Hi, our walking group needs its own humanoid: a two-legged robot with arms and a head, for gait experiments and open days. We'll build one this year, for ourselves. It should stand between 1.0 and 1.3 m tall and have 20 driven axes over legs, arms and head. Aim for 4 kg; above 5.5 kg one person can't catch and carry it. It walks on flat indoor floors, slowly. A step every three seconds is enough, but it must hold its whole weight on one foot in between, and squat on both. The arms only gesture and the hands carry nothing.

Student code will be wrong at times, so a joint driven flat out against the end of its travel mustn't break. It always walks under our gantry, on two lines from a spreader 300 mm wide, and a caught fall can pull each line with 280 N. Power comes from our bench supply: 6 V at 50 A for the joints and 9 V at 0.5 A for the computer, on a lead with a D-sub 7W2 plug (screws 33.3 mm apart). We want one stop on the robot and one in the operator's hand. Either must cut the joints and leave the computer running, and pressing the one on the robot mustn't tip it over. Please reuse our 24 x 2 character display (118 x 36 mm, holes on 113 x 31 mm) and our radio modem (74 x 54 x 24 mm). Visitors should see the electronics at work.

We have 5,000 euros for parts and outside work. The department workshop has mills, lathes, saws, welding gear and printers, and we can use the usual outside firms for castings, mouldings, sheet work, plastics, circuit boards and coatings.

## Design

**What one foot asks of a 4.6 kg body**

I divide the 20 axes as six in each leg, three in each arm and two in the neck. My mass estimate is 4.6 kg: head and neck 0.28, torso 1.36, each arm 0.40, each leg 1.08. Standing on one foot, the hip's roll axis holds the upper body at 63 mm and the free leg at 126 mm: 9.81 x (2.44 x 0.063 + 1.08 x 0.126) = 2.8 N m. That is the load case for the drives. A stalled joint at its end stop and a fall into the tether are the cases for the structure.

**Servos beside the joints**

The budget points to standard hobby servos. The strongest gives 3.2 N m at stall, and I count on 0.6 of that for the seconds of a step. Mounted straight on the hip it would hold 1.9 N m, which isn't enough. So these servos sit beside their joints and work them by push rods. A 10 mm horn on a 23 mm lever gives hip roll at least 2.2:1, so 7.0 N m at stall and 4.2 N m in use. The other leg rods give at least 1.4:1, so 4.5 and 2.7 N m.

- Hip pitch: lifting a bent free leg takes about 0.9 N m. On the standing leg, 2.7 N m allows the 3.5 kg above to lie 78 mm off the axis.
- Knee: on one leg the rating lasts to about 30 degrees of bend. At 60 degrees the joint needs 5.2 N m, practically stall.
- Ankle roll: the foot tips at 45 N x 48 mm = 2.2 N m, below the 2.7 N m available.
- Ankle pitch: 2.7 N m allows the 4.3 kg above to lie 64 mm off the axis.
- Hip yaw: 1.2 N m direct, as it carries no weight.

The price is speed, about 100 to 120 degrees a second on average. A step needs some 60 degrees of knee in a second.

**Crossed axes at hip and ankle**

Two servos placed one after the other would part pitch and roll by at least a case's width, 20 mm. A ring lets the axes cross and leaves the middle open for the limb. Each ring is milled from 6061-T6, 12 mm high with 6 mm bars, and swings in a yoke of 3 mm sheet. The yoke is two bent halves, because a whole one is too deep for the brake's punch. It is 5052-H32, which takes the bend. One dowel of each half stands in a hole and the other in a slot, so the dowels' distance may stray by 0.3 mm.

**Joints that survive a stall**

Near the end of travel a leg rod can carry about 500 N. A 4 x 9 mm ball bearing has a static rating of roughly 230 N and would dent. The leg pivots are therefore hardened 6 mm pins in greased bronze bushes: even 1,000 N, from rod and stop together, is 42 MPa on 6 x 4 mm. Steel pins at the gimbals and a plate at the knee stop every driven leg joint but the yaw 1 degree outside its working range, before its linkage reaches a dead point.

**A hip that turns and carries**

A yaw servo's own shaft shouldn't take the leg's moment. Two 6802 bearings, 19.5 mm apart, do: 2.8 N m makes about 145 N on each. Two screw heads on the servo's horn slide in slots in the spindle's cap and pass torque alone.

**Tubes in slit sockets**

Limbs milled from solid would be heavy, so I use drawn tube: 10 x 1 mm in the legs, 8 x 1 mm in the arms. Hip roll can reach about 10.5 N m near its ends, or 180 MPa in the thigh tube, against a yield of about 275 MPa. Each socket is slit and its cross screw draws it shut, so torque passes by friction without play.

**Feet**

Each foot is 100 x 174 mm, of 3 mm plate with rubber pads. A sprung brass hinge lets the heel rise while the toes stay flat. Leaning 7 degrees moves the hips 68 mm sideways, enough to cover the 63 mm from the middle to a foot. Roll has 20 degrees each way.

**Arms and neck**

If an arm's 0.40 kg lies 160 mm out, it needs 0.63 N m. Shoulder pitch has one 1.2 N m servo in the chest, with a 1:1 toothed belt: 0.72 N m in use, a thin margin. Shoulder roll has two servos on opposite levers. One pushes while the other pulls, which spares the pivot. The elbow has 0.3 N m in use; even 0.1 kg at the fork's tip, 205 mm out, needs only 0.2. Neck tilt needs at most 0.15 N m of its 0.3; pan only turns the head. Ball bearings are fine in shoulder roll and neck tilt, where forces are small.

**A torso round one panel**

A 6 mm pelvis plate, four 6 mm posts and a 3 mm beam make the frame. One bent panel carries the display, modem, three boards and the supply inlet, so the electronics are built on the bench. Moulded shells would need tools for a single robot. Covers of 0.8 mm clear polycarbonate are laser cut and bent hot, and show what is inside.

**Current, stops and cables**

If all 22 servos stall they take 10 x 3.5 + 8 x 1.4 + 4 x 0.7 = 49 A. Both stop switches lie in series in a relay's coil circuit; either drops the servo rail, and the 9 V logic stays on. The robot's button faces up behind the pelvis, so a press goes downward. One seven-core loom runs down each leg to a small board in the shin. It crosses the knee's axis with some slack, so bending doesn't stretch it.

**Making one**

For a single robot I avoid tooling. Blocks are milled from flat bar, mostly in two set-ups, with cross holes drilled in jigs. Plates are laser cut, tubes sawn, and bushes, spindles and spacers turned. Servos, pins, ball links, bearings, belts and connectors are bought.

**Order of assembly and service**

Centre the servos and fit their horns. Build the yaw units, screw them under the pelvis plate, then hang rings, thighs, shins and feet. Add neck drives, posts, beam, arms and head. Set the rods until the soles lie level, fit the loaded panel, plug in the leads and close the covers. The covers come off by their screws, with the cables still in their grommets.

**Check against the brief**

The model that follows lacks two changes asked for below, at the end stops and at the tether's lines. Both hold up its release.

- Height: met, about 1.17 m.
- 20 driven axes: met.
- Mass: the 4 kg aim is missed, at an estimated 4.6 kg; the 5.5 kg limit is met on that estimate. Servos and horns alone are 1.25 kg. Reaching 4 kg would mean saving 0.6 kg, about half of that, and I see no cheap way. Is 4.6 kg light enough for you?
- Weight on one foot: met by the drive ratings with the knee near straight. A deep bend on one leg is beyond them. How long the servos hold before they overheat is to be tested.
- Squat on both feet, and pace: to be tested; the ratings allow both.
- Stall at an end stop: to be tested at the legs' stops, which are sized for it; not yet met at yaw, arms and neck, which have only their servos' own stops. Those joints need fixed stops too, just outside their working ranges, before any rod reaches a dead point, and sized for their stall torque, at the cost of some grams.
- Tether: to be tested. 280 N makes 56 MPa in an M3 eye and 16 MPa in a post, but the pelvis plate's corners need a pull test.
- Supply: met for the joints by the servos' rated stall currents, 49 A of 50 A. Whether the logic stays within 0.5 A at 9 V is to be tested.
- Stops: both cut the joints and leave the logic on. Tipping is to be tested: the button is 68 mm behind the hips, right over the heel pads' rear edge. The press also cuts the ankles, so the heels alone can't hold it: the gantry's lines must have so little slack, in a squat too, that they keep it upright. How to take that slack up has to be worked out.
- Display, modem and visible electronics: met.
- Cost: not costed. Hobby servos, stock sections and the absence of moulds serve it.

Other weak spots: there are no brakes, so a stopped robot goes limp on its tether. Nothing outside the servos reads joint angles. Rolled inward alone, one leg meets the other, and the controller must keep them apart.

design.py (build123d, millimetres) builds the pieces and their assembly, and ends with product, the parts list, where each made piece names the folder of its shop programs. Its other words: bodies: what moves as one, the first standing still; joins: how the copies of a body hold; joints: a tree, each at 0 in the pose drawn; stops: copies that meet at the end of a range; loops: pins that close a linkage; couples: gears, screws, belts and cables; cables: drawn only; order: each copy with the way it comes from, and how far; show: about six seconds of the product at work; yearly: how many are made in a year; spec: the ratings, loads, sizes and flows of such a product; drives: what moves each axis; tools: tool points with their payload; balances: it walks, flies, swims or balances. Part 1 of 4:

FILE: design.py
"""A slender hobby humanoid, 1170 mm high, with 20 driven axes worked by standard servos and push rods."""

from collections import defaultdict
from contextlib import contextmanager
from math import acos, asin, atan2, cos, degrees, hypot, radians, sin, sqrt

from build123d import *


# ---------------------------------------------------------------- skeleton
HIP_X, HIP_Z = 63, 636
THIGH, SHIN, ANKLE_Z = 232, 324, 85
SHOULDER_X, SHOULDER_Z = 128, 996
UPPER_ARM, FOREARM = 240, 176  # shoulder to elbow, elbow to the crotch of the fork
ELBOW_TWIST = 18  # the elbows are turned in by this angle
NECK_Z = 1042
STANCE = {"left": (70, 0, 3), "right": (129, 20, 4)}  # ankle out, ankle back, toe-out angle
ARM_SPREAD = 16
ELBOW_BEND = {"left": 28, "right": 70}

# ---------------------------------------------------------------- holes and stock
M2, M3, M4, M3_CLEAR, M4_CLEAR = 2, 3, 4, 3.4, 4.5
PIN_HOLE = 3.1  # for a cross screw through a tube
PIVOT_BORE, PIVOT_CLEAR = 4.02, 4.1  # reamed for the shank of an M4 pivot bolt, and drilled to slip over it
SLIP = 0.03  # a reamed socket or bush is so much over its tube or bar, which is bought to h9
PRESS, LOCATE = 0.01, 0.02  # a reamed hole is so much under a pin or bearing that is pressed in, and so much over a pin that it slips onto
DOWEL, DOWEL_L, STOP_PIN = 3, 6, 4
DOWEL_SLOT = 0.6  # the second dowel of a pair stands in a slot that is so much longer than it is wide
STOP_PIN_HOLE = STOP_PIN - 0.02  # its grip alone holds a stop pin
STOP_OVER = 1  # the legs' end stops lie so many degrees outside the controller's ranges
LEAD_IN, END_PLAY = 0.3, 0.1
TAP_DEPTH = 7
PLATE, SHEET, THIN = 3, 1.5, 1  # aluminium plate and sheet
COVER = 0.8  # clear sheet of the torso, the visor and the guards
WASHER_T = 0.8
CORNER = 3.5  # milled inside corners
LEG_TUBE, ARM_TUBE, TUBE_WALL = 10, 8, 1
LEG_BLOCK, ARM_BLOCK, CRADLE = 14, 10, 6  # thickness of the milled pieces
SOCKET_W, SOCKET_DEPTH = 16, 18  # a tube's socket
SOCKET_PIN, ARM_PIN = 8, 5  # from its mouth to its cross screw: on the legs, and on arms and neck
SLIT, SLIT_DEPTH, ARM_SLIT_DEPTH = 1, 16, 17  # every socket is slit, and its cross screw draws it shut
SET_SCREW_L = 4  # M3

# ---------------------------------------------------------------- standard-size servo: flange holes on 48 x 10, 25-tooth spline
SERVO_L, SERVO_W = 40, 20
SERVO_BELOW, SERVO_ABOVE = 27, 9  # from the underside of the flanges
SERVO_OUT, SERVO_LEAD = 10, 22  # output from the middle of the case, lead below the flanges
EAR_L, EAR_T, EAR_PITCH = 54, 2.5, (48, 10)
HORN_FACE, HORN_T = 18, 3
EYELET = 3.3  # the servo's brass eyelets line its 4.3 flange holes; they are drawn in one with the case
LEG_HORN, ANKLE_HORN, ROLL_HORN, SHOULDER_HORN, SMALL_HORN = 20, 15, 10, 20, 16
DISC_D, DISC_PCD = 20, 14  # standard disc horn, four M3 holes
WINDOW_L, WINDOW_W = SERVO_L + 1.6, SERVO_W + 1.6
BOOT_D, BOOT_L = 4, 2.5  # the lead's strain relief
CASE_SEAM = 0.3  # deep, and twice as wide
NOTCH_D, NOTCH_OUT = 5, WINDOW_L / 2 + 1  # it lets boot and lead through a closed window
HOLDER_L, HOLDER_W = 57, 28
CRADLE_ROOT = 63  # an open cradle is so long at the root of its arms
LINK_SEAT, LINK_HEAD, LINK_L = 4.5, 3, 14  # M3 ball link: centre to seat, to screw head, to the end of the shank

# ---------------------------------------------------------------- pivots
BEARING_D, BEARING_RIM = 9, 10.3  # outside and flange of F684ZZ with an extended inner ring, in shoulders and neck
BEARING_W, FLANGE_T, RING_OVER = 4, 1, 0.4
BEARING_SEAT = BEARING_D - PRESS
FLOAT = 0.2  # on a through bolt the bearings are pressed home against the spacers: their flanges stand off, and no clamp load crosses the balls
BEARING_OUT, BEARING_IN = FLANGE_T + RING_OVER, BEARING_W - FLANGE_T + RING_OVER  # the inner ring's ends, from the seat's face
INNER_RING_D, SPACER_D = 5.4, 6
COLLAR_D, COLLAR_T, COLLAR_TAPER = 8.8, 1, 3  # the foot of the steel spacer from a limb to its bearing; it just passes the empty seat
PILOT_BORE, PILOT_D, PILOT_L = 6, 5.98, 3  # such a spacer's spigot in the limb
BUSH_D, BUSH_L, BUSH_FLANGE_D, BUSH_FLANGE_T = 10, 4.5, 13, 1
BUSH_OVER = 0.03  # pressed in
BUSH_OUTSIDE = BUSH_D + BUSH_OVER
LEG_PIVOT = 6  # the legs swing on hardened pins in bronze bushes, which bear a servo stalled against an end stop
LEG_PIN_D, LEG_PIN_SEAT = LEG_PIVOT - 0.01, LEG_PIVOT - 0.03  # g6, and the hole that it is pressed into
LEG_PIN_HEAD, LEG_PIN_TIP, LEG_PIN_PLAY = (9, 1.5), 1.5, 0.5  # head: across and high; beyond the groove; between head and clip, over what they keep
CLIP_GROOVE, CLIP_D, CLIP_T = 4, 9, 0.7  # DIN 6799
LEG_BUSH_D, LEG_BUSH_L, LEG_BUSH_FLANGE_D, LEG_BUSH_GAP = 8, 4, 11, 1  # the gap holds the flange and its end play
LEG_END_PLAY = 0.3  # between the flanges of a pivot's two bushes and what swings there
THRUST_D, THRUST_BORE = 8, LEG_PIVOT + 0.1  # the spacers that centre a limb in its ring; they take side thrust alone

# ---------------------------------------------------------------- hip and ankle gimbals
RING_X, RING_Y, RING_H, RING_BAR = 54, 2 * (LEG_BLOCK / 2 + HORN_FACE), 12, 6
RING_CORNER = 6  # inside; it leaves metal round the ends of the stop pin and the rods' screws
HIP_PITCH_RANGE, ANKLE_PITCH_RANGE, LEG_ROLL_RANGE = (-20, 60), (-35, 35), 20
PITCH_PIN_R, PITCH_PIN_L = 21, 12  # a pin at the ring's front corner runs between two fingers of the yoke
STOP_SLOT = STOP_PIN + 2 * round(PITCH_PIN_R * radians(STOP_OVER), 1)  # the fingers' round seats; the pin's play in them is STOP_OVER
FINGER_R, FINGER_ROOT, FINGER_ANGLES = 25, 10, (5, 24)  # tip and root from the pivot; the tip's corners lie so many degrees past the range
ROLL_PIN_L = 40  # a pin across the limb meets the ring's side bars
ROLL_PIN_Z = STOP_PIN / 2 + (RING_H / 2 + (ROLL_PIN_L / 2 - STOP_PIN / 10) * sin(radians(LEG_ROLL_RANGE + STOP_OVER))) / cos(radians(LEG_ROLL_RANGE + STOP_OVER))
HIP_LEVER, KNEE_LEVER, ANKLE_LEVER, ROLL_LEVER = 30, 29, 21, 23
LUG_OVER = 4  # a lever's lug runs on so far past its ball
EYE_R, EYE_SCREW = 7, 25  # a limb's eye; its set screw leans so far toward the limb that a driver passes between ring and stop pin
PAD_T = 1
YOKE_H = ANKLE_Z - PAD_T - 2 * PLATE  # pivot to the inside of the web
YOKE_IN = RING_X / 2 + LEG_BUSH_GAP
YOKE_EYE, YOKE_NECK, YOKE_TAPER = 14, 28, 70  # a leg's width at the pivot and at the bend, and how far it tapers
YOKE_WINDOW, YOKE_STRUT = (28, 58), 7  # from the pivot; what is left on each side of it
YOKE_WEB = 21  # half of the web's width and length
YOKE_SCREW, YOKE_DOWEL = (8, 8), (4, 13.5)  # two of each in a half
YOKE_SERVO = (12, 58)  # the pitch servo's output, from the pivot
YOKE_EAR_X = RING_X / 2 - HORN_FACE
CRADLE_X = YOKE_EAR_X + EAR_T + CRADLE / 2
CRADLE_Y, CRADLE_PITCH = YOKE_SERVO[0] - SERVO_OUT, 32
YAW_BEARING, YAW_RACES = (15, 24, 5), 17.9  # 6802, two on each spindle: bore, outside, width; over the inner ring
SPINDLE_FLANGE_D, SPINDLE_FLANGE, SPINDLE_D = 34, 3, YAW_BEARING[0] - 0.01  # g6: the inner rings slip on, and the cap clamps them
SPINDLE_BORE, SPINDLE_HOLLOW = 11, 15  # it is drilled out from below
ABUTMENT_D, ABUTMENT = 17.5, 0.5  # the steps of spindle and cap and the spacer between them, which touch the inner rings alone
YAW_SPACER_L, YAW_SPACER_BORE = 14.5, 15.25
YAW_STACK, CAP_GAP = YAW_SPACER_L + 2 * YAW_BEARING[2], 0.2  # the spindle ends short of the cap
HOUSING_SEAT, HOUSING_LEAD_IN = YAW_BEARING[1] - PRESS, 0.5  # K7
HOUSING_D, HOUSING_WAIST, HOUSING_BORE, HOUSING_RIM = 34, 29, 22, 10
HOUSING_H, SEAT_DEPTH = YAW_STACK + END_PLAY, YAW_BEARING[2] + END_PLAY  # the upper bearing stops on the spacer, short of its shoulder: no clamp load crosses the balls
HOUSING_PCD = 29
HOUSING_SCREWS = [(i * HOUSING_PCD / 2 * cos(radians(55)), j * HOUSING_PCD / 2 * sin(radians(55))) for i in (-1, 1) for j in (-1, 1)]
HOUSING_DOWELS = [(0, j * HOUSING_PCD / 2) for j in (-1, 1)]
HOUSING_Z = HIP_Z + YOKE_H + PLATE + SPINDLE_FLANGE + ABUTMENT - END_PLAY
SPINDLE_H = SPINDLE_FLANGE + ABUTMENT + YAW_STACK - CAP_GAP
CAP_D, CAP_H, CAP_SCREW, COUNTERSINK_D = 22, 5, 4.2, 6.8
DOG_W, DOG_SLOT, DOG_DEPTH = 5.53, 0.4, 3.5  # a radial slot takes the head of each M3 cap screw in the yaw servo's horn: width, length over that, depth
YAW_PILLAR = 15  # the yaw servo stands so high over the pelvis plate
HIP_PITCH_ROD, HIP_ROLL_ROD, KNEE_ROD, ANKLE_ROLL_ROD, ANKLE_PITCH_ROD = 66, 53, 38.5, 82, 58  # ball to ball

# ---------------------------------------------------------------- thigh, knee and shin
NECK_W = 12  # of the thigh head and the shin end
NECK_SOLID = 22  # so far from the pivot, well past the stop pin, the neck has no slot
RELIEF_W = 7  # slots that lighten the milled pieces
THIGH_SERVO, THIGH_MOUTH = 59, 108  # below the hip
FORK_IN, FORK_OUT, FORK_LEG, FORK_ROOF, FORK_TOP, FORK_MOUTH = 12, 18, 7, 10, 16, 34
FORK_CORNER = 4.5  # the cutter that reaches down past the lug is stouter
KNEE_RANGE = 80
KNEE_LUG_W, KNEE_LUG_H, KNEE_LUG_ANGLE = 8, 8, 30
KNEE_BALL = (KNEE_LEVER * cos(radians(KNEE_LUG_ANGLE)), KNEE_LEVER * sin(radians(KNEE_LUG_ANGLE)))
KNEE_LUG_END = round(KNEE_BALL[0]) + LUG_OVER
KNEE_EAR_X = KNEE_LUG_W / 2 + 2 * LINK_SEAT + HORN_FACE
KNEE_SERVO, KNEE_ARM, SHIN_MOUTH = 36, 62, 96  # below the knee
KNEE_ARM_H, KNEE_NECK, KNEE_HUB = 14, 7, 5.5
KNEE_STOP_SCREW, KNEE_STOP_HUB = 24, 8  # below the knee, and the radius round it
KNEE_FOOT_T = 11  # the arm ends in a foot of twice its height, to which the cradle is dowelled and screwed
KNEE_SCREWS, KNEE_DOWELS = ([-KNEE_ARM + k * apart / 2 for k in (-1, 1)] for apart in (10, 21))
ANKLE_SERVO, ANKLE_RAIL, ANKLE_MOUTH = 82, 14, 116  # above the ankle
GUARD_Z, GUARD_H, GUARD_PITCH, GUARD_SPACER, GUARD_R = 173, 92, 44, 27, 3
SHIN_CLAMP_FRONT, SHIN_CLAMP_BACK, SHIN_CLAMP_T, SHIN_CLAMP_SCREW = 11.5, 12.5, 7, 8.3
BOARD_T = 1.6
GUARD_Y = -SHIN_CLAMP_FRONT - BOARD_T - GUARD_SPACER - COVER / 2
GUARD_PLAN = [(30, -14), (7, GUARD_Y), (-7, GUARD_Y), (-49, 10), (-30, 30)]  # middle of the sheet, from the outer edge round the inside
THIGH_TIES = (120, 172)  # below the hip
LOOM_TIES = [("torso", (99, -74, 606)), ("thigh", (-31, 0, -THIGH)), ("shin", (-25, -8, -52))]  # on the loom alone: in the hip's loop, on the knee's axis, and below it
KNEE_BOW = (-33, -4, -26)  # between those two ties the loom bows inward, which gives it slack for the knee's bend

# ---------------------------------------------------------------- foot
FOOT_W, SPINE_W, HEEL, HEEL_BAR = 100, 56, 70, 26
TOE_HINGE, TOE_WING = -50, -34
TOE_STEPS = [-104] * 5 + [-96, -88] + [-81] * 3  # the front edge, from the big toe outward
TOE_NOTCH, TOE_RANGE = 6, 30
HINGE_L, HINGE_LEAF, HINGE_T, HINGE_KNUCKLE = 55, 15, 1, 4
HINGE_SCREWS = (9, 10)  # from the middle, from the pin
PAD_INSET = 4
SOLE_WINDOWS = [(46, 18, 30), (-28, 24, 12)]  # behind the ankle, width, length; the rails beside them bear a hard step on the heel's corner

# ---------------------------------------------------------------- shoulder and arm
BLOCK_X, BLOCK_W, BLOCK_SCREW = 104, 22, 7  # the shoulder's bearing block
BASE_T, BASE_SLIT = 8, 10  # the base is slit from its front end to so far behind the shaft
BELT_W, BELT_T, BELT_CENTRES = 8, 1, 85  # T5 x 245 from the pitch servo to the shoulder
PULLEY_TEETH, PULLEY_D, PULLEY_W, PULLEY_GROOVE = 15, 23, 9, (2.6, 1.3)  # both pulleys; the groove's width and depth
PULLEY_FLANGE_D, PULLEY_FLANGE_T, PULLEY_HUB_D, PULLEY_HUB = 28, 0.8, 16, 7
SERVO_PULLEY = 13  # from the underside of the servo's flanges to its pulley
SHAFT_D = ARM_TUBE - 0.02
HUB_X = BLOCK_X - ARM_BLOCK / 2 - BUSH_FLANGE_T - END_PLAY - PULLEY_HUB / 2
BELT_X = HUB_X - PULLEY_HUB / 2 - PULLEY_FLANGE_T - PULLEY_W / 2  # the shaft begins here
BASE_X = BLOCK_X + ARM_BLOCK / 2 + BUSH_FLANGE_T + END_PLAY + BASE_T / 2
SHAFT_L = BASE_X + BASE_T / 2 - BELT_X
FRAME_Y = ARM_BLOCK / 2 + HORN_FACE  # outer faces of the shoulder frame and the neck ring
CHEEK = [(-18, -24, 3), (-7, -24, 3), (25, -6, 3), (16, 22, 3), (4, 23, 3), (-18, 9, 3)]
CHEEK_WINDOW = [(8, -9, 1.5), (19, -3.5, 1.5), (15, 11, 1.5), (8, 9, 1.5)]
CHEEK_SCREW = 4.5
ROLL_RANGE, ROLL_IN = 90, 10  # outward from the spread arm, and inward until it nears the torso
ROLL_BALLS = [(k * SHOULDER_HORN * cos(radians(ARM_SPREAD + ROLL_RANGE / 2)), k * SHOULDER_HORN * sin(radians(ARM_SPREAD + ROLL_RANGE / 2))) for k in (1, -1)]
SHOULDER_ROLL_ROD, ELBOW_ROD, NECK_ROD = 103, 46, 106  # parallel links, as long as their centres are apart
SERVO_ASIDE = 19.5  # a servo that lies beside its tube
PITCH_ASIDE = 13.5  # the pitch servo's output lies so far in front of the shoulder's shaft
PITCH_EAR_X = BELT_X - PULLEY_W / 2 - SERVO_PULLEY
PITCH_SERVO_Z = SHOULDER_Z - sqrt(BELT_CENTRES**2 - PITCH_ASIDE**2)
HANGER_SCREW, HANGER_WINDOW = 8, 14
HANGER_AHEAD, HANGER_BACK = 6, 3  # the hanger slides in the beam's slots: ahead to tension the belt, back to slip it on
ARM_HEAD_MOUTH = 26
TWIN_X, TWIN_MOUTH = 14.5, 44
TWIN_Z = sqrt(SHOULDER_ROLL_ROD**2 - TWIN_X**2) + SERVO_OUT  # below the shoulder
ELBOW_SERVO = sqrt(ELBOW_ROD**2 - SERVO_ASIDE**2) + SERVO_OUT  # above the elbow
ELBOW_MOUTH = ELBOW_SERVO + HOLDER_L / 2
ELBOW_PIN, ELBOW_COLLAR_D = 6, 10
ELBOW_COLLAR = HORN_FACE - ARM_BLOCK
SLEEVE_D, SLEEVE_L = ELBOW_PIN - 0.04, ELBOW_COLLAR + ARM_BLOCK + END_PLAY
FOREARM_X = ARM_BLOCK / 2 + ELBOW_COLLAR + ARM_BLOCK / 2
FOREARM_MOUTH = 36
HAND_STEM, HAND_R, HAND_PRONG, HAND_OPEN = 24, 15, 3.5, 14  # socket, inner radius, prong's width, how far the prongs pass the centre

# ---------------------------------------------------------------- torso
TORSO_W, TORSO_FRONT, TORSO_BACK, TORSO_TOP, TORSO_BOTTOM = 210, -70, 52, 968, 668
CHEST_BOTTOM, BELLY_TOP, COVER_R, COVER_LIP = 799, 766, 4, 10
SEAM = 0.5  # between two covers
PELVIS_T, PELVIS_WAIST, PELVIS_SEAT, PELVIS_TAIL = 6, 16, 19, 46
PELVIS_WINDOWS = [(39.5, 13, 20), (87.5, 12, 28)]  # from the middle, length, width
PELVIS_Z = HOUSING_Z + HOUSING_H
BEAM_Z, BEAM_Y = TORSO_TOP - PLATE, 39
BEAM_WINDOWS = [(56, 18, 38, 28), (47, -19, 20, 26), (86, 24, 12, 16), (BELT_X, -6, 11, 34)]  # middle x and y, length, width
NECK_SLOT, NECK_SWING = 10, 64  # the tilt rod leans, so its slot runs on past the pan's range
POST, POST_Y = 6, 31
POST_X = TORSO_W / 2 - COVER - POST / 2
POST_L = BEAM_Z - PELVIS_Z - PELVIS_T
COVER_SCREW_Z, WAIST_SCREW_Z, PANEL_SCREW_Z = (820, 942), (771, 793), (782, 862)
POST_TIE_Z, TIE_W, TIE_T = (898, 924), 2.5, 1  # ties through the front posts keep the arms' leads off pulley and belt
BELLY_SCREW_Y, BACK_SCREW_Y = (-21, -7), 14
PANEL_Y = -POST_Y - POST / 2  # its back
SHELF_W, SHELF_D, SHELF_SCREW = 70, 30, 29  # it carries the inlet and the belly cover's floor
PANEL_BOTTOM, PANEL_SHOULDER, PANEL_TOP = 685, 882, 942
PANEL_WINDOWS = [(-83, -18, 695, 762), (18, 83, 695, 762), (-61, -40, 770, 794), (-26, 61, 770, 799), (-92, -76, 770, 794), (75, 92, 770, 799),
                 (-92, -18, 803, 840), (-92, -18, 852, 874), (-2, 94, 813, 869), (-50, 50, 884, 935), (-11, 11, 701, 732)]  # from x, to x, from z, to z
INLET_X, INLET_Y, INLET_PITCH, INLET_CUPS = -10, -51, 33.3, 7.5  # D-sub shell size A, 7W2
PLUG_HOOD, PLUG_EAR, LOCK_H = 40, 4.5, 4.5
STOP_Y, STOP_D, STOP_DEPTH, STOP_HEAD = 68, 16, 24, 24  # it stands upright behind the back, over the heels
STOP_SCREW, STOP_ROOT = (10, PELVIS_TAIL - 5), 33  # its plate lies under the pelvis plate's tail
STOP_OPENING = (704, 767)  # in the back cover
VENT, VENT_X, VENT_Z = (126, 11), (9, 25, 41, 57, 73, 89), (746, 888)  # in the back, behind the servos
ARM_EXIT, LEAD_EXIT_Y = (-50, 954), -58  # where an arm's leads leave the chest (y, z), and a hip's lead the belly
GROMMETS, GROMMET_WALL = {"Lead": 2.5, "Loom": 6.5, "Bundle": 5}, 1.5  # their bores grip the cables

# ---------------------------------------------------------------- boards: u is to the right and v up, from a board's origin
BOARD_HOLE, BOARD_EDGE = 3.2, 4
STANDOFF_L, STANDOFF_D = 6, 4.2
BOARD_Y = PANEL_Y - STANDOFF_L
PANEL_SHELF = TORSO_BOTTOM + COVER + STANDOFF_L - SHEET
BOARDS = {"Processor board": (40, 841, 108, 76), "Pulse board": (0, 717, 184, 58), "Power board": (0, 782, 144, 34)}  # middle x and z, width, height
MIDDLE_HOLES = {"Pulse board": [(-12, 22), (8, -22)], "Power board": [(-33, 0)]}  # beside the terminals
SHIN_BOARD = (32, -28, 42)  # width, bottom and top, from the middle of the guard
DISPLAY, DISPLAY_PITCH, DISPLAY_HOLE = (0, 920, 118, 36), (113, 31), 2.5  # the standard 24 x 2 character module, on M2 screws
DISPLAY_SPACER = 5
DISPLAY_Y = PANEL_Y - SHEET - DISPLAY_SPACER
MODEM = (-57, 846, 74, 54)
MODEM_T, MODEM_PITCH, MODEM_PLUG = 24, 50, (12, 34, 15, 15)  # its plug: from the middle, width, height, thickness
MODEM_PANEL = (3, 3, 38, 26)  # sunk into its lid, over the vents: u, v, width, height
SINK = (14, 19, 60, 32, 15)  # u, v, width, height, fins
SINK_T, TAB_T, REGULATOR_PINS = 2, 1.3, 19  # the TO-220's pins are so far below its screw
PIN_PITCH, HEADER_BASE, PLUG_TOP = 2.54, 3.2, 16  # friction-lock headers and their plugs
LOOM_PINS, LOOM_PITCH, LOOM_HOLE, LOOM_AXIS, LOOM_END = 7, 3.96, 1.7, 4.5, 17  # the legs' side-entry plugs, JST VH: two pins each for supply and return
TERMINAL_PITCH, TERMINAL_AXIS, TERMINAL_MOUTH = 13.5, 8, 9  # 85 A posts with M4 screws, for ring lugs
ROW_V, ROW_FIRST, ROW_STEP = 23, 26, 9
UPPER_ROW = ("neck", "shoulder pitch", "outer roll", "elbow", "inner roll", "hip yaw", "hip pitch")
SERVO_SOCKETS = {name: (ROW_FIRST + k * ROW_STEP, ROW_V) for k, name in enumerate(UPPER_ROW)} | {"hip roll": (49, -ROW_V), "spare": (40, -ROW_V)}  # of the left half
SERVO_VOLTS, LOGIC_VOLTS = 6, 9
SERVO_AMPS, RAIL_AMPS = {"leg": 3.5, "strong": 1.4, "small": 0.7}, 50  # of each servo at stall, and of the supply
STALL_AMPS = 10 * SERVO_AMPS["leg"] + 8 * SERVO_AMPS["strong"] + 4 * SERVO_AMPS["small"]
SIDES = {"left": 1, "right": -1}
SOCKETS = {  # pins, u, v
    "Pulse board": {f"{side} {name}": (3, sign * u, v) for side, sign in SIDES.items() for name, (u, v) in SERVO_SOCKETS.items()} | {"link": (5, 77, 2)},
    "Processor board": {"link": (5, 37, -14), "logic": (2, 23, -14), "modem": (4, -36, -12), "display": (10, -31, 30)},
    "Power board": {"stop": (2, -64, 4), "hand stop": (2, -57.5, -5)},
    "Shin board": {"knee": (3, 0, 10), "ankle pitch": (3, 0, 0), "ankle roll": (3, 0, -10)},
}
PULSE_LOOM, SHIN_LOOM = (69, -17), (0, 29)
PULSE_TERMINAL_V, POWER_TERMINAL_V = 20, -8
POWER_TERMINALS = [k * TERMINAL_PITCH for k in (-1.5, -0.5, 0.5, 1.5)]  # supply and return in, return and servo rail out
PULSE_TERMINALS = [0, TERMINAL_PITCH]  # return and servo rail
LOOM_D, LEAD_D, WIRE_D, CORE_D, RIBBON_D = GROMMETS["Loom"], 2.4, 4.4, 1.4, 1
BUNDLE_D = 5.2  # an arm's three leads
BUNDLE_AT = (-(TIE_T + BUNDLE_D) / 2, -(POST + BUNDLE_D) / 2)  # where they are tied, from the middle of the post

# ---------------------------------------------------------------- neck and head
HUB_D, HUB_H, STALK_WALL = 22, 17, 2
HUB_SET_SCREWS, CLAMP_SET_SCREW = (4, 13), 8  # above the hub's foot, and above the neck clamp's middle
HUB_Z = PELVIS_Z + PELVIS_T + HORN_FACE
TILT_SERVO_Z = NECK_Z - sqrt(NECK_ROD**2 - SERVO_ASIDE**2) - SERVO_OUT
NECK_RING_Y, NECK_RING_H, NECK_RING_BAR = 44, 12, 7
HEAD_POSTS = [(i * (FRAME_Y - NECK_RING_BAR / 2), j * 10) for i in (-1, 1) for j in (-1, 1)]
HEAD_SPACER = 10
HEAD_Z = NECK_RING_H / 2 + HEAD_SPACER  # above the tilt axis
HEAD_H, HEAD_CHIN_W, HEAD_BROW_W, HEAD_FRONT, HEAD_DEPTH = 107, 78, 112, -22, 38
HEAD_BAR, HEAD_CHIN = 12, 22
BROW_WINDOW = (64, 20)  # in the top flange, under the crown plate
BROW_RELIEF = 8  # lets the punch in between the leaning sides
VISOR_SCREWS = [(k * ((HEAD_CHIN_W + (HEAD_BROW_W - HEAD_CHIN_W) * z / HEAD_H) / 2 - 7), z) for z in (58, 94) for k in (-1, 1)] + [(0, 10)]
CROWN_W, CROWN_D, CROWN_T, CROWN_Y, CROWN_SCREW = 162, 68, 2, -8, 40

ON = (Align.CENTER, Align.CENTER, Align.MIN)
X, Y, Z = Vector(1, 0, 0), Vector(0, 1, 0), Vector(0, 0, 1)


# ================================================================ features
def outline(corners):
    """A polygon through corners (u, v) or (u, v, radius)."""
    with BuildSketch() as sketch:
        Polygon(*[c[:2] for c in corners], align=None)
        for u, v, radius in (c for c in corners if len(c) == 3):
            fillet(sketch.vertices().sort_by_distance((u, v, 0))[0], radius)
    return sketch.sketch


def symmetric(half):
    """The corners of an outline, from those of its half on the +u side."""
    return half + [(-c[0], *c[1:]) for c in reversed(half)]


def polar(r, angle):
    return r * cos(radians(angle)), r * sin(radians(angle))


def bore(at, along, d, depth, lead_in=0):
    """A hole in the part being built."""
    with Locations(Plane(at, z_dir=along)):
        Cylinder(d / 2, depth, align=ON, mode=Mode.SUBTRACT)
        if lead_in:
            Cone(d / 2 + lead_in, d / 2, lead_in, align=ON, mode=Mode.SUBTRACT)


def bore_across(middle, along, d, width, lead_in=0):
    """A hole right through, with a lead-in at both mouths."""
    for way in (along, -along):
        bore(Vector(middle) - way * width / 2, way, d, width, lead_in)


def dowel_seats(first, second, along, depth):
    """A reamed hole places the piece on one dowel, and a slot that points at the hole clocks it on the other, so the dowels' distance may stray."""
    bore(first, along, DOWEL + LOCATE, depth)
    with BuildSketch(Plane(second, x_dir=Vector(second) - Vector(first), z_dir=along)) as sketch:
        SlotCenterToCenter(DOWEL_SLOT, DOWEL + LOCATE)
    extrude(sketch.sketch, amount=depth, mode=Mode.SUBTRACT)


def tube_socket(mouth, along, tube, across, slit):
    """A reamed socket, slit and drawn shut by its cross screw: bolted through on the legs, tapped in the far jaw on arms and neck."""
    pin, far_d, depth = (SOCKET_PIN, M3_CLEAR, SLIT_DEPTH) if tube == LEG_TUBE else (ARM_PIN, M3, ARM_SLIT_DEPTH)
    bore(mouth, along, tube + SLIP, SOCKET_DEPTH, LEAD_IN)
    cross_screw(Vector(mouth) + along * pin, across, far_d, SOCKET_W / 2 + 1)
    if slit:
        with Locations(Plane(mouth, x_dir=across, z_dir=along)):
            Box(slit, LEG_BLOCK, depth, align=ON, mode=Mode.SUBTRACT)


def cross_screw(middle, across, far_d, far=SOCKET_W / 2):
    bore(middle, -across, M3_CLEAR, SOCKET_W / 2)
    bore(middle, across, far_d, far)


def ear_holes(middle, length_way, through, thickness):
    """Four M3 holes for a servo's flanges."""
    for i in (-1, 1):
        for j in (-1, 1):
            at = Vector(middle) + length_way * (i * EAR_PITCH[0] / 2) + length_way.cross(through) * (j * EAR_PITCH[1] / 2)
            bore(at - through * thickness / 2, through, M3, thickness)


def lead_notch(middle, lead_way, through, thickness):
    """Drilled between the flange holes, at the end of a servo's window."""
    bore(Vector(middle) + lead_way * NOTCH_OUT - through * thickness / 2, through, NOTCH_D, thickness)


def flange(start, end, up, t, radius, height):
    """A square bend and its flange along an edge of a sheet. start, end: on the outer face, with the sheet to their left as seen from up."""
    start, end = Vector(start), Vector(end)
    along = (end - start).normalized()
    with BuildSketch(Plane(start, x_dir=along.cross(up), z_dir=-along)) as section:
        with Locations((0, radius + t)):
            Circle(radius + t)
            Circle(radius, mode=Mode.SUBTRACT)
        Rectangle(radius + t, radius + t, align=Align.MIN, mode=Mode.INTERSECT)
        with Locations((radius, radius + t)):
            Rectangle(t, height - radius - t, align=Align.MIN)
    extrude(section.sketch, amount=(end - start).length, dir=along)


def disc_holes():
    return [(DISC_PCD / 2 * cos(radians(a)), DISC_PCD / 2 * sin(radians(a))) for a in range(45, 360, 90)]


def yoke_holes(at, sides=(-1, 1)):
    return [(i * at[0], j * at[1]) for i in sides for j in (-1, 1)]


def display_holes():
    return [(i * DISPLAY_PITCH[0] / 2, j * DISPLAY_PITCH[1] / 2) for i in (-1, 1) for j in (-1, 1)]


def cradle_screws(side):
    return [(side * CRADLE_X, k * CRADLE_PITCH / 2) for k in (-1, 1)]


def corner_holes(width, height):
    return [(i * (width / 2 - BOARD_EDGE), j * (height / 2 - BOARD_EDGE)) for i in (-1, 1) for j in (-1, 1)]


def board_holes(name):
    return corner_holes(*BOARDS[name][2:]) + MIDDLE_HOLES.get(name, []) if name in BOARDS else [(0, k * GUARD_PITCH / 2) for k in (-1, 1)]


def sleeve(length):
    """A piece of 6 x 1 drawn tube on z = 0."""
    return tube(SPACER_D, length, [])


def flanged_bush(inside, outside, length, flange_d, flange_t):
    """Its flange lies on z = 0."""
    with BuildPart() as part:
        Cylinder(flange_d / 2, flange_t, align=ON)
        with Locations((0, 0, -length)):
            Cylinder(outside / 2, length, align=ON)
        chamfer(part.edges().sort_by(Axis.Z)[0], LEAD_IN)
        bore((0, 0, flange_t), -Z, inside + SLIP, length + flange_t, LEAD_IN)
    return part.part


def limb_outline(half):
    """The outline of a thigh head or shin end, with its eye blended into its neck."""
    with BuildSketch() as eye:
        add(outline(symmetric(half)))
        Circle(EYE_R)
        fillet(eye.vertices().filter_by(lambda v: abs(abs(v.X) - NECK_W / 2) < 0.01 and abs(v.Y) < EYE_R), CORNER)
    return eye.sketch


def eye_screw_way(toward):
    return X.rotate(Axis.Y, -EYE_SCREW) * toward


def roll_holes(toward):
    """A limb's holes for its pivot pin, that pin's set screw, and the stop pin. toward: the limb runs up (1) or down (-1) from the pivot."""
    bore_across((0, 0, 0), Y, LEG_PIVOT, LEG_BLOCK, LEAD_IN)
    bore((0, 0, 0), eye_screw_way(toward), M3, 2 * EYE_R)
    bore_across((0, 0, toward * ROLL_PIN_Z), X, STOP_PIN_HOLE, NECK_W, LEAD_IN)


def tube(d, length, holes):
    """A drawn tube on z = 0 with cross holes at (height, angle from x)."""
    with BuildPart() as part:
        Cylinder(d / 2, length, align=ON)
        bore((0, 0, 0), Z, d - 2 * TUBE_WALL, length)
        for z, angle in holes:
            bore_across((0, 0, z), X.rotate(Axis.Z, angle), PIN_HOLE, d)
    return part.part


# ================================================================ hip and ankle
def gimbal_ring(lever):
    """Roll bushes fore and aft, pitch pins at the sides, and the stop pin at the outer front corner. lever: how far behind the pitch axis its rod's ball lies."""
    outer, side, lug_end = RING_X / 2, RING_Y / 2, lever + LUG_OVER
    rear = [(RING_BAR + 1 - outer, side, CORNER), (RING_BAR + 1 - outer, lug_end, 1), (-outer, lug_end, 1)] if lug_end > side else [(-outer, side, 1)]
    with BuildPart() as part:
        with BuildSketch():
            add(outline([(-outer, -side, 1), (outer, -side, 1), (outer, side, 1), *rear]))
            RectangleRounded(RING_X - 2 * RING_BAR, RING_Y - 2 * RING_BAR, RING_CORNER, mode=Mode.SUBTRACT)
        extrude(amount=RING_H / 2, both=True)
        bore_across((0, 0, 0), X, LEG_PIN_SEAT, RING_X, LEAD_IN)
        bore_across((0, 0, 0), Y, LEG_BUSH_D, RING_Y, LEAD_IN)
        bore((outer, -PITCH_PIN_R, 0), -X, STOP_PIN_HOLE, PITCH_PIN_L - LEG_BUSH_GAP - PLATE, LEAD_IN)
        bore((ROLL_LEVER, side, 0), -Y, M3, TAP_DEPTH)
        bore((-outer, lever, 0), X, M3, TAP_DEPTH)
    return part.part


def make_hip_ring():
    return gimbal_ring(HIP_LEVER)


def make_ankle_ring():
    return gimbal_ring(-ANKLE_LEVER)


def yoke_leg(swing):
    """A yoke's leg below its bend. The outer one ends in stop fingers, a pair for each side of the robot, with round seats for the ring's pin."""
    def edge(z):
        return (YOKE_EYE + (YOKE_NECK - YOKE_EYE) * z / YOKE_TAPER) / 2

    neck = [(edge(YOKE_TAPER), YOKE_TAPER), (edge(YOKE_TAPER), YOKE_H - PLATE)]
    with BuildSketch() as sketch:
        if swing:
            (low, high), (near, far) = swing, FINGER_ANGLES
            fingers = [(*polar(FINGER_R, low - far), 3), (*polar(FINGER_R, low - near), 1), (*polar(FINGER_ROOT, (low + high) / 2), 4),
                       (*polar(FINGER_R, high + near), 1), (edge(YOKE_WINDOW[0]), YOKE_WINDOW[0], 6)]
            add(outline([(0, -FINGER_ROOT, 4), *symmetric(fingers + neck)]))
            for start in (low, 180 - high):
                SlotArc(CenterArc((0, 0), PITCH_PIN_R, start, high - low, mode=Mode.PRIVATE), STOP_SLOT, mode=Mode.SUBTRACT)
        else:
            add(outline(symmetric([(edge(0), 0), *neck])))
            Circle(YOKE_EYE / 2)
        add(outline(symmetric([(edge(z) - YOKE_STRUT, z, 2.5) for z in YOKE_WINDOW])), mode=Mode.SUBTRACT)
    return sketch.sketch


def yoke_half(swing=None):
    """Two halves make a yoke, which hangs from the yaw spindle at the hip, and stands on the sole at the ankle.
    The dowel hole and the bush's seat are reamed in one jig after bending."""
    top, flat, neck = YOKE_H + PLATE, YOKE_IN - PLATE, YOKE_NECK / 2
    with BuildPart() as part:  # a whole yoke is too deep for the brake's punch
        with BuildSketch(Plane((0, 0, YOKE_H), x_dir=-Y, z_dir=Z)):
            add(outline(symmetric([(YOKE_WEB, 0.25, 2), (YOKE_WEB, YOKE_WEB, 4), (neck, YOKE_WEB, 2), (neck, flat)])))
        extrude(amount=PLATE)
        flange((flat, neck, top), (flat, -neck, top), -Z, PLATE, PLATE, top - YOKE_TAPER)
        extrude(Plane.YZ.offset(YOKE_IN) * yoke_leg(swing), amount=PLATE, dir=X)
        bore((YOKE_IN, 0, 0), X, LEG_BUSH_D, PLATE)
        for x, y in yoke_holes(YOKE_SCREW, [1]) + cradle_screws(1):
            bore((x, y, YOKE_H), Z, M3_CLEAR, PLATE)
        dowel_seats(*[(x, y, YOKE_H) for x, y in yoke_holes(YOKE_DOWEL, [1])], Z, PLATE)
    return part.part


def make_yoke_half():
    return yoke_half()


def make_hip_stop_half():
    return yoke_half(HIP_PITCH_RANGE)


def make_ankle_stop_half():
    return yoke_half(ANKLE_PITCH_RANGE)


def make_yoke_cradle():
    """Holds the pitch servo in a yoke; the origin is the middle of the servo."""
    foot, tip = YOKE_H - YOKE_SERVO[1], -SERVO_W / 2 + 1
    with BuildPart() as part:
        with BuildSketch(Plane.YZ):
            add(outline(symmetric([(YOKE_WEB + CRADLE_Y, foot, 2), (CRADLE_ROOT / 2, WINDOW_W / 2, 4), (HOLDER_L / 2, tip, 2), (WINDOW_L / 2, tip, 1), (WINDOW_L / 2, WINDOW_W / 2, CORNER)])))
        extrude(amount=CRADLE / 2, both=True)
        ear_holes((0, 0, 0), Y, X, CRADLE)
        for k in (-1, 1):
            bore((0, k * CRADLE_PITCH / 2 - CRADLE_Y, foot), -Z, M3, foot - WINDOW_W / 2)
    return part.part


def make_yaw_spindle():
    """Slips into both bearings of its housing; the yoke is dowelled and screwed to its flange."""
    with BuildPart() as part:
        Cylinder(SPINDLE_FLANGE_D / 2, SPINDLE_FLANGE, align=ON)
        Cylinder(ABUTMENT_D / 2, SPINDLE_FLANGE + ABUTMENT, align=ON)
        Cylinder(SPINDLE_D / 2, SPINDLE_H, align=ON)
        chamfer(part.edges().sort_by(Axis.Z)[-1], LEAD_IN)
        bore((0, 0, 0), Z, SPINDLE_BORE, SPINDLE_HOLLOW)
        for at, d in ((YOKE_SCREW, M3), (YOKE_DOWEL, DOWEL - PRESS)):
            for x, y in yoke_holes(at):
                bore((x, y, 0), Z, d, SPINDLE_FLANGE)
        for k in (-1, 1):
            bore((k * CAP_SCREW, 0, SPINDLE_H), -Z, M3, TAP_DEPTH)
    return part.part


def dog_slots():
    with BuildSketch(Plane.XY.offset(CAP_H)) as sketch, GridLocations(0, DISC_PCD, 1, 2):
        SlotCenterToCenter(DOG_SLOT, DOG_W, rotation=90)
    return sketch.sketch


def make_yaw_cap():
    """Clamps the inner rings and their spacer on the spindle. Two screw heads on the servo's horn slide in its slots, and pass torque alone."""
    with BuildPart() as part:
        Cylinder(ABUTMENT_D / 2, CAP_H, align=ON)
        with Locations((0, 0, ABUTMENT)):
            Cylinder(CAP_D / 2, CAP_H - ABUTMENT, align=ON)
        extrude(dog_slots(), amount=-DOG_DEPTH, mode=Mode.SUBTRACT)
        chamfer(part.faces().sort_by(Axis.Z)[-1].inner_wires().edges(), LEAD_IN)
        for k in (-1, 1):
            bore((k * CAP_SCREW, 0, CAP_H), -Z, M3_CLEAR, CAP_H, (COUNTERSINK_D - M3_CLEAR) / 2)
    return part.part


def make_yaw_housing():
    """A bearing sits in each end."""
    with BuildPart() as part:
        Cylinder(HOUSING_WAIST / 2, HOUSING_H, align=ON)
        with Locations((0, 0, HOUSING_H - HOUSING_RIM)):
            Cylinder(HOUSING_D / 2, HOUSING_RIM, align=ON)
        bore((0, 0, 0), Z, HOUSING_BORE, HOUSING_H)
        for z, way in ((0, Z), (HOUSING_H, -Z)):
            bore((0, 0, z), way, HOUSING_SEAT, SEAT_DEPTH, HOUSING_LEAD_IN)
        for x, y in HOUSING_SCREWS:
            bore((x, y, HOUSING_H), -Z, M3, TAP_DEPTH)
        for x, y in HOUSING_DOWELS:
            bore((x, y, HOUSING_H), -Z, DOWEL - PRESS, DOWEL_L / 2)
    return part.part


def make_yaw_spacer():
    return ring(ABUTMENT_D, YAW_SPACER_BORE, 0, YAW_SPACER_L)


def make_leg_bush():
    return flanged_bush(LEG_PIVOT, LEG_BUSH_D + BUSH_OVER, LEG_BUSH_L, LEG_BUSH_FLANGE_D, LEG_BUSH_GAP - LEG_END_PLAY / 2)  # greased when it is fitted


def make_roll_spacer():
    return ring(THRUST_D, THRUST_BORE, 0, (RING_Y - LEG_BLOCK) / 2 - RING_BAR - LEG_BUSH_GAP)


# ================================================================ thigh, knee, shin
def make_thigh_head(slit=SLIT):
    """Swings in the hip ring, and frames the roll servo."""
    neck, wide, stem = NECK_W / 2, HOLDER_W / 2, SOCKET_W / 2
    top, bottom = -THIGH_SERVO + HOLDER_L / 2, -THIGH_SERVO - HOLDER_L / 2
    with BuildPart() as part:
        with BuildSketch(Plane.XZ):
            add(limb_outline([(stem, -THIGH_MOUTH, 1), (stem, bottom, CORNER), (wide, bottom, 2), (wide, top, 2), (neck, top, CORNER), (neck, 0)]))
            with Locations((0, -THIGH_SERVO)):
                RectangleRounded(WINDOW_W, WINDOW_L, CORNER, mode=Mode.SUBTRACT)
            with Locations((0, (top - NECK_SOLID) / 2)):
                SlotOverall(-top - NECK_SOLID, RELIEF_W, rotation=90, mode=Mode.SUBTRACT)
        extrude(amount=LEG_BLOCK / 2, both=True)
        roll_holes(-1)
        ear_holes((0, 0, -THIGH_SERVO), Z, Y, LEG_BLOCK)
        lead_notch((0, 0, -THIGH_SERVO), Z, Y, LEG_BLOCK)
        tube_socket((0, 0, -THIGH_MOUTH), Z, LEG_TUBE, X, slit)
    return part.part


def leg_tube(length):
    return tube(LEG_TUBE, length, [(SOCKET_DEPTH - SOCKET_PIN, 0), (length - SOCKET_DEPTH + SOCKET_PIN, 0)])


def make_thigh_tube():
    return leg_tube(THIGH - THIGH_MOUTH - FORK_MOUTH + 2 * SOCKET_DEPTH)


def make_knee_fork(slit=SLIT):
    """The lug at the back takes the knee's push rod."""
    stem = SOCKET_W / 2
    with BuildPart() as part:
        with BuildSketch(Plane.XZ):
            add(outline(symmetric([(FORK_IN, FORK_ROOF, FORK_CORNER), (FORK_IN, -FORK_LEG, 1), (FORK_OUT, -FORK_LEG, 1), (FORK_OUT, FORK_TOP, 2),
                                   (stem, FORK_TOP, FORK_CORNER), (stem, FORK_MOUTH, 1)])))
        extrude(amount=LEG_BLOCK / 2, both=True)
        with BuildSketch(Plane.XZ):
            with Locations((0, FORK_ROOF + KNEE_LUG_H / 2)):
                RectangleRounded(KNEE_LUG_W, KNEE_LUG_H, 0.5)
        extrude(amount=-KNEE_LUG_END)
        bore_across((0, 0, 0), X, LEG_BUSH_D, 2 * FORK_OUT, LEAD_IN)
        bore_across((0, *KNEE_BALL), X, M3, KNEE_LUG_W)
        tube_socket((0, 0, FORK_MOUTH), -Z, LEG_TUBE, X, slit)
    return part.part


def make_shin_head(slit=SLIT):
    """Its neck passes inside the knee's push rod, and its arm below the horn; the arm's foot carries the knee servo. The set screw's hole serves either leg."""
    stem, neck, hub = SOCKET_W / 2, KNEE_NECK - SOCKET_W / 2, FORK_IN - LEG_BUSH_GAP
    under, foot, instep = -KNEE_ARM - KNEE_ARM_H, -KNEE_ARM + KNEE_ARM_H, KNEE_EAR_X - KNEE_FOOT_T
    with BuildPart() as part:
        with BuildSketch(Plane.XZ):
            add(outline([(-stem, -SHIN_MOUTH, 1), (stem, -SHIN_MOUTH, 1), (stem, under, CORNER), (KNEE_EAR_X, under), (KNEE_EAR_X, foot), (instep, foot, 2),
                         (instep, -KNEE_ARM, CORNER), (neck, -KNEE_ARM, CORNER), (neck, -KNEE_HUB, CORNER), (hub, -KNEE_HUB, 2), (hub, KNEE_HUB, 2), (-stem, KNEE_HUB, 1)]))
            with Locations((instep - 2, -KNEE_ARM - KNEE_ARM_H / 2)):
                SlotOverall(instep + 1, RELIEF_W, align=(Align.MAX, Align.CENTER), mode=Mode.SUBTRACT)
        extrude(amount=LEG_BLOCK / 2, both=True)
        bore_across(((hub - stem) / 2, 0, 0), X, LEG_PIVOT, hub + stem, LEAD_IN)
        bore_across((0, 0, 0), Y, M3, LEG_BLOCK)
        bore((-stem, 0, -KNEE_STOP_SCREW), X, M3, KNEE_NECK)
        for z in KNEE_SCREWS:
            bore((KNEE_EAR_X, 0, z), -X, M4, TAP_DEPTH + 0.5)
        for z in KNEE_DOWELS:
            bore((KNEE_EAR_X, 0, z), -X, DOWEL - PRESS, DOWEL_L / 2)
        tube_socket((0, 0, -SHIN_MOUTH), Z, LEG_TUBE, X, slit)
    return part.part


def make_knee_stop():
    """Lies on the inside of the shin head, round the pivot pin. Its two ears meet the fork's roof, from the front and from behind."""
    def on_fork(y, z, knee):
        return tuple(Vector(y, z).rotate(Axis.Z, -knee))[:2]

    face, straight, bent, tail = LEG_BLOCK / 2, -STOP_OVER, KNEE_RANGE + STOP_OVER, -KNEE_STOP_SCREW - 5
    with BuildPart() as part:
        with BuildSketch(Plane.YZ) as sketch:
            add(outline([on_fork(-face, 0, straight), (*on_fork(-face, FORK_TOP, straight), 1), (*on_fork(-face - 5, FORK_TOP, straight), 2), (-face - 10, 0, 6),
                         (-5, tail, 3), (5, tail, 3), (*on_fork(face + 5, FORK_TOP, bent), 2), (*on_fork(face, FORK_TOP, bent), 1), on_fork(face, 0, bent)]))
            Circle(KNEE_STOP_HUB)
            fillet(sketch.vertices().filter_by(lambda v: abs(hypot(v.X, v.Y) - KNEE_STOP_HUB) < 0.01 and abs(v.Y) > 1), 1.5)
        extrude(amount=PLATE / 2, both=True)
        bore_across((0, 0, 0), X, LEG_PIVOT + SLIP, PLATE)
        bore_across((0, 0, -KNEE_STOP_SCREW), X, PIN_HOLE, PLATE)
    return part.part


def make_knee_cradle():
    """It tapers from the servo's flanges to the shin head's foot."""
    top, floor, end = -KNEE_SERVO + SERVO_W / 2 - 1, -KNEE_SERVO - WINDOW_W / 2, -KNEE_ARM - KNEE_ARM_H

    def half(k):
        return [(k * LEG_BLOCK / 2, end, 2), (k * LEG_BLOCK / 2, -KNEE_ARM, 8), (SERVO_OUT + k * CRADLE_ROOT / 2, floor - 4, 5), (SERVO_OUT + k * CRADLE_ROOT / 2, floor + 6, 10),
                (SERVO_OUT + k * HOLDER_L / 2, top, 2), (SERVO_OUT + k * WINDOW_L / 2, top, 1), (SERVO_OUT + k * WINDOW_L / 2, floor, CORNER)]

    with BuildPart() as part:
        with BuildSketch(Plane.YZ):
            add(outline(half(1) + half(-1)[::-1]))
        extrude(amount=CRADLE / 2, both=True)
        ear_holes((0, SERVO_OUT, -KNEE_SERVO), Y, X, CRADLE)
        for z in KNEE_SCREWS:
            bore_across((0, 0, z), X, M4_CLEAR, CRADLE)
        dowel_seats(*[(-CRADLE / 2, 0, z) for z in reversed(KNEE_DOWELS)], X, CRADLE)
    return part.part


def make_shin_tube():
    return leg_tube(SHIN - ANKLE_MOUTH - SHIN_MOUTH + 2 * SOCKET_DEPTH)

def make_shin_end(slit=SLIT):
    """Frames the ankle's roll servo, and swings in the ankle ring."""
    neck, wide, stem = NECK_W / 2, HOLDER_L / 2, SOCKET_W / 2
    top, bottom = ANKLE_SERVO + ANKLE_RAIL, ANKLE_SERVO - ANKLE_RAIL
    with BuildPart() as part:
        with BuildSketch(Plane.XZ):
            add(limb_outline([(neck, 0), (neck, bottom, 8), (wide, bottom, 6), (wide, top, 6), (stem, top, CORNER), (stem, ANKLE_MOUTH, 1)]))
            with Locations((0, ANKLE_SERVO)):
                RectangleRounded(WINDOW_L, WINDOW_W, CORNER, mode=Mode.SUBTRACT)
            with Locations((0, (NECK_SOLID + bottom - 4) / 2)):
                SlotOverall(bottom - 4 - NECK_SOLID, RELIEF_W, rotation=90, mode=Mode.SUBTRACT)
        extrude(amount=LEG_BLOCK / 2, both=True)
        roll_holes(1)
        ear_holes((0, 0, ANKLE_SERVO), X, Y, LEG_BLOCK)
        lead_notch((0, 0, ANKLE_SERVO), X, Y, LEG_BLOCK)
        tube_socket((0, 0, ANKLE_MOUTH), -Z, LEG_TUBE, X, slit)
    return part.part


def make_shin_clamp(slit=SLIT):
    """A slit collar, so that the tube needs no hole. One screw holds guard, spacer and board to its front."""
    with BuildPart() as part:
        with BuildSketch():
            add(outline(symmetric([(4, -SHIN_CLAMP_FRONT, 1), (LEG_BLOCK / 2, -4, 3), (LEG_BLOCK / 2, SHIN_CLAMP_BACK, 1)])))
        extrude(amount=SHIN_CLAMP_T / 2, both=True)
        bore_across((0, 0, 0), Z, LEG_TUBE + SLIP, SHIN_CLAMP_T, LEAD_IN)
        bore((0, -SHIN_CLAMP_FRONT, 0), Y, M3, SHIN_CLAMP_FRONT)
        for d, depth in ((M3_CLEAR, (LEG_BLOCK - SLIT) / 2), (M3, LEG_BLOCK)):
            bore((LEG_BLOCK / 2, SHIN_CLAMP_SCREW, 0), -X, d, depth)
        if slit:
            Box(slit, SHIN_CLAMP_BACK, SHIN_CLAMP_T, align=(Align.CENTER, Align.MIN, Align.CENTER), mode=Mode.SUBTRACT)
    return part.part


def make_guard_spacer():
    return sleeve(GUARD_SPACER)


def make_shin_guard():
    """A clear keel, bent hot, that wraps the inside of the calf."""
    with BuildPart() as part:
        with BuildSketch():
            with BuildLine():
                FilletPolyline(*GUARD_PLAN, radius=GUARD_R + COVER / 2)
            trace(line_width=COVER)
        extrude(amount=GUARD_H / 2, both=True)
        for k in (-1, 1):
            bore_across((0, GUARD_Y, k * GUARD_PITCH / 2), Y, M3_CLEAR, COVER)
    return part.part


# ================================================================ foot
def make_sole():
    """A narrow spine with a heel bar; the wide holes clear the heads of the cradle's screws."""
    spine, heel = SPINE_W / 2, FOOT_W / 2
    with BuildPart() as part:
        with BuildSketch():
            add(outline(symmetric([(spine, TOE_HINGE, 1.5), (spine, HEEL - HEEL_BAR, 5), (heel, HEEL - HEEL_BAR, 2), (heel, HEEL, 2)])))
            with Locations(*cradle_screws(-1)):
                Circle(3.5, mode=Mode.SUBTRACT)
            for y, width, length in SOLE_WINDOWS:
                with Locations((0, y)):
                    RectangleRounded(width, length, min(width, length) / 2 - 1, mode=Mode.SUBTRACT)
        extrude(amount=PLATE / 2, both=True)
        for x, y in yoke_holes(YOKE_DOWEL):
            bore_across((x, y, 0), Z, DOWEL - PRESS, PLATE)
        for x, y in yoke_holes(YOKE_SCREW) + cradle_screws(1) + [(k * HINGE_SCREWS[0], TOE_HINGE + HINGE_SCREWS[1]) for k in (-1, 1)]:
            bore_across((x, y, 0), Z, M3, PLATE)
    return part.part


def make_toe_plate():
    half, gap, pitch = FOOT_W / 2, SPINE_W / 2 + 1, FOOT_W / len(TOE_STEPS)
    with BuildPart() as part:
        with BuildSketch():
            add(outline(symmetric([(half, max(TOE_STEPS)), (half, TOE_WING, 2), (gap, TOE_WING, 2), (gap, TOE_HINGE, 1)])))
            for k, front in enumerate(TOE_STEPS):
                with Locations((-half + (k + 0.5) * pitch, front)):
                    Rectangle(pitch, TOE_HINGE - HINGE_LEAF - front, align=(Align.CENTER, Align.MIN))
                    Circle(TOE_NOTCH / 2, mode=Mode.SUBTRACT)
        extrude(amount=PLATE / 2, both=True)
        for k in (-1, 1):
            bore_across((k * HINGE_SCREWS[0], TOE_HINGE - HINGE_SCREWS[1], 0), Z, M3, PLATE)
    return part.part


def make_heel_pad():
    with BuildPart() as part:
        with BuildSketch():
            with Locations((0, HEEL - HEEL_BAR / 2)):
                RectangleRounded(FOOT_W - PAD_INSET, HEEL_BAR - PAD_INSET, 2)
        extrude(amount=PAD_T / 2, both=True)
    return part.part


def make_toe_pad():
    half, gap = FOOT_W / 2 - PAD_INSET / 2, SPINE_W / 2 + PAD_INSET
    long, short = min(TOE_STEPS) + PAD_INSET + 1, max(TOE_STEPS) + PAD_INSET + 1
    rear, root = TOE_WING - PAD_INSET / 2, TOE_HINGE - PAD_INSET / 2
    with BuildPart() as part:
        with BuildSketch():
            add(outline([(-half, long, 2), (-5, long, 2), (20, short, 2), (half, short, 2), (half, rear, 2),
                         (gap, rear, 2), (gap, root, 2), (-gap, root, 2), (-gap, rear, 2), (-half, rear, 2)]))
        extrude(amount=PAD_T / 2, both=True)
    return part.part


# ================================================================ shoulder and arm
def make_shoulder_block():
    foot = TORSO_TOP - SHOULDER_Z
    with BuildPart() as part:
        with BuildSketch(Plane.YZ):
            add(outline(symmetric([(BLOCK_W / 2, foot), (BLOCK_W / 2, 0)])))
            Circle(BLOCK_W / 2)
            with Locations((0, foot / 2 - 3)):
                SlotOverall(-foot - 11, RELIEF_W, rotation=90, mode=Mode.SUBTRACT)
        extrude(amount=ARM_BLOCK / 2, both=True)
        bore_across((0, 0, 0), X, BUSH_D, ARM_BLOCK, LEAD_IN)
        for k in (-1, 1):
            bore((0, k * BLOCK_SCREW, foot), Z, M3, TAP_DEPTH + 1)
    return part.part


def make_bush():
    return flanged_bush(ARM_TUBE, BUSH_OUTSIDE, BUSH_L, BUSH_FLANGE_D, BUSH_FLANGE_T)


def make_long_spacer():
    """Steel. Its collar stands on the limb, its spigot below z = 0 centres it there, and its chamfered tip bears on a bearing's inner ring alone."""
    length = HORN_FACE + FLOAT - BEARING_IN
    with BuildPart() as part:
        with BuildSketch(Plane.XZ):
            Polygon((0, -PILOT_L), (PILOT_D / 2, -PILOT_L), (PILOT_D / 2, 0), (COLLAR_D / 2, 0), (COLLAR_D / 2, COLLAR_T),
                    (SPACER_D / 2, COLLAR_T + COLLAR_TAPER), (SPACER_D / 2, length), (0, length), align=None)
        revolve(axis=Axis.Z)
        chamfer(part.edges().sort_by(Axis.Z)[-1], (SPACER_D - INNER_RING_D) / 2)
        chamfer(part.edges().sort_by(Axis.Z)[0], LEAD_IN)
        bore((0, 0, -PILOT_L), Z, PIVOT_BORE, length + PILOT_L)
    return part.part


def make_shoulder_shaft():
    with BuildPart() as part:
        Cylinder(SHAFT_D / 2, SHAFT_L, align=ON)
        chamfer(part.edges().filter_by(GeomType.CIRCLE), LEAD_IN)
        for z in (HUB_X - BELT_X, SHAFT_L - BASE_T / 2):
            bore_across((0, 0, z), X, PIN_HOLE, SHAFT_D)
    return part.part


def make_shoulder_base(slit=SLIT):
    """The back of the shoulder frame. Its cross screw draws it shut on the pitch shaft's outer end, before the cheeks go on."""
    half = FRAME_Y - PLATE
    with BuildPart() as part:
        Box(BASE_T, 2 * half, SOCKET_W)
        bore_across((0, 0, 0), X, ARM_TUBE, BASE_T, LEAD_IN)
        cross_screw((0, 0, 0), -Z, M3)
        for i in (-1, 1):
            for j in (-1, 1):
                bore((0, i * half, j * CHEEK_SCREW), Y * -i, M3, TAP_DEPTH + 1)
        if slit:
            with Locations((0, BASE_SLIT, 0)):
                Box(BASE_T, half + BASE_SLIT, slit, align=(Align.CENTER, Align.MAX, Align.CENTER), mode=Mode.SUBTRACT)
    return part.part


def make_shoulder_cheek():
    """Carries a roll bearing; the rear one also takes the two roll rods."""
    with BuildPart() as part:
        with BuildSketch(Plane.XZ):
            add(outline(CHEEK))
            add(outline(CHEEK_WINDOW), mode=Mode.SUBTRACT)
        extrude(amount=PLATE / 2, both=True)
        bore_across((0, 0, 0), Y, BEARING_SEAT, PLATE, LEAD_IN)
        for x, z in ROLL_BALLS:
            bore_across((x, 0, z), Y, M3, PLATE)
        for k in (-1, 1):
            bore_across((BASE_X - SHOULDER_X, 0, k * CHEEK_SCREW), Y, M3_CLEAR, PLATE)
    return part.part


def make_servo_hanger():
    """Hangs a shoulder's pitch servo from the beam; the origin is the middle of the servo."""
    top = BEAM_Z - PITCH_SERVO_Z + SERVO_OUT
    with BuildPart() as part:
        with BuildSketch(Plane.YZ):
            add(outline(symmetric([(HOLDER_W / 2, -HOLDER_L / 2, 3), (HOLDER_W / 2, top)])))
            RectangleRounded(WINDOW_W, WINDOW_L, CORNER, mode=Mode.SUBTRACT)
            with Locations((0, HOLDER_L / 2)):
                RectangleRounded(HANGER_WINDOW, top - HOLDER_L / 2 - 11, CORNER, align=(Align.CENTER, Align.MIN), mode=Mode.SUBTRACT)
        extrude(amount=CRADLE / 2, both=True)
        ear_holes((0, 0, 0), Z, X, CRADLE)
        lead_notch((0, 0, 0), Z, X, CRADLE)
        for k in (-1, 1):
            bore((0, k * HANGER_SCREW, top), -Z, M3, TAP_DEPTH + 1)
    return part.part


def make_tube_head(slit=SLIT):
    """The eye at the top of each upper arm and of the neck stalk."""
    with BuildPart() as part:
        with BuildSketch(Plane.XZ):
            add(outline(symmetric([(SOCKET_W / 2, -ARM_HEAD_MOUTH, 1), (SOCKET_W / 2, 0)])))
            Circle(SOCKET_W / 2)
        extrude(amount=ARM_BLOCK / 2, both=True)
        bore_across((0, 0, 0), Y, PILOT_BORE, ARM_BLOCK, LEAD_IN)
        tube_socket((0, 0, -ARM_HEAD_MOUTH), Z, ARM_TUBE, -X, slit)
    return part.part


def arm_tube(length, lower_angle=0):
    return tube(ARM_TUBE, length, [(SOCKET_DEPTH - ARM_PIN, lower_angle), (length - SOCKET_DEPTH + ARM_PIN, 0)])


def make_upper_arm_tube():
    return arm_tube(TWIN_Z - TWIN_MOUTH - ARM_HEAD_MOUTH + 2 * SOCKET_DEPTH)
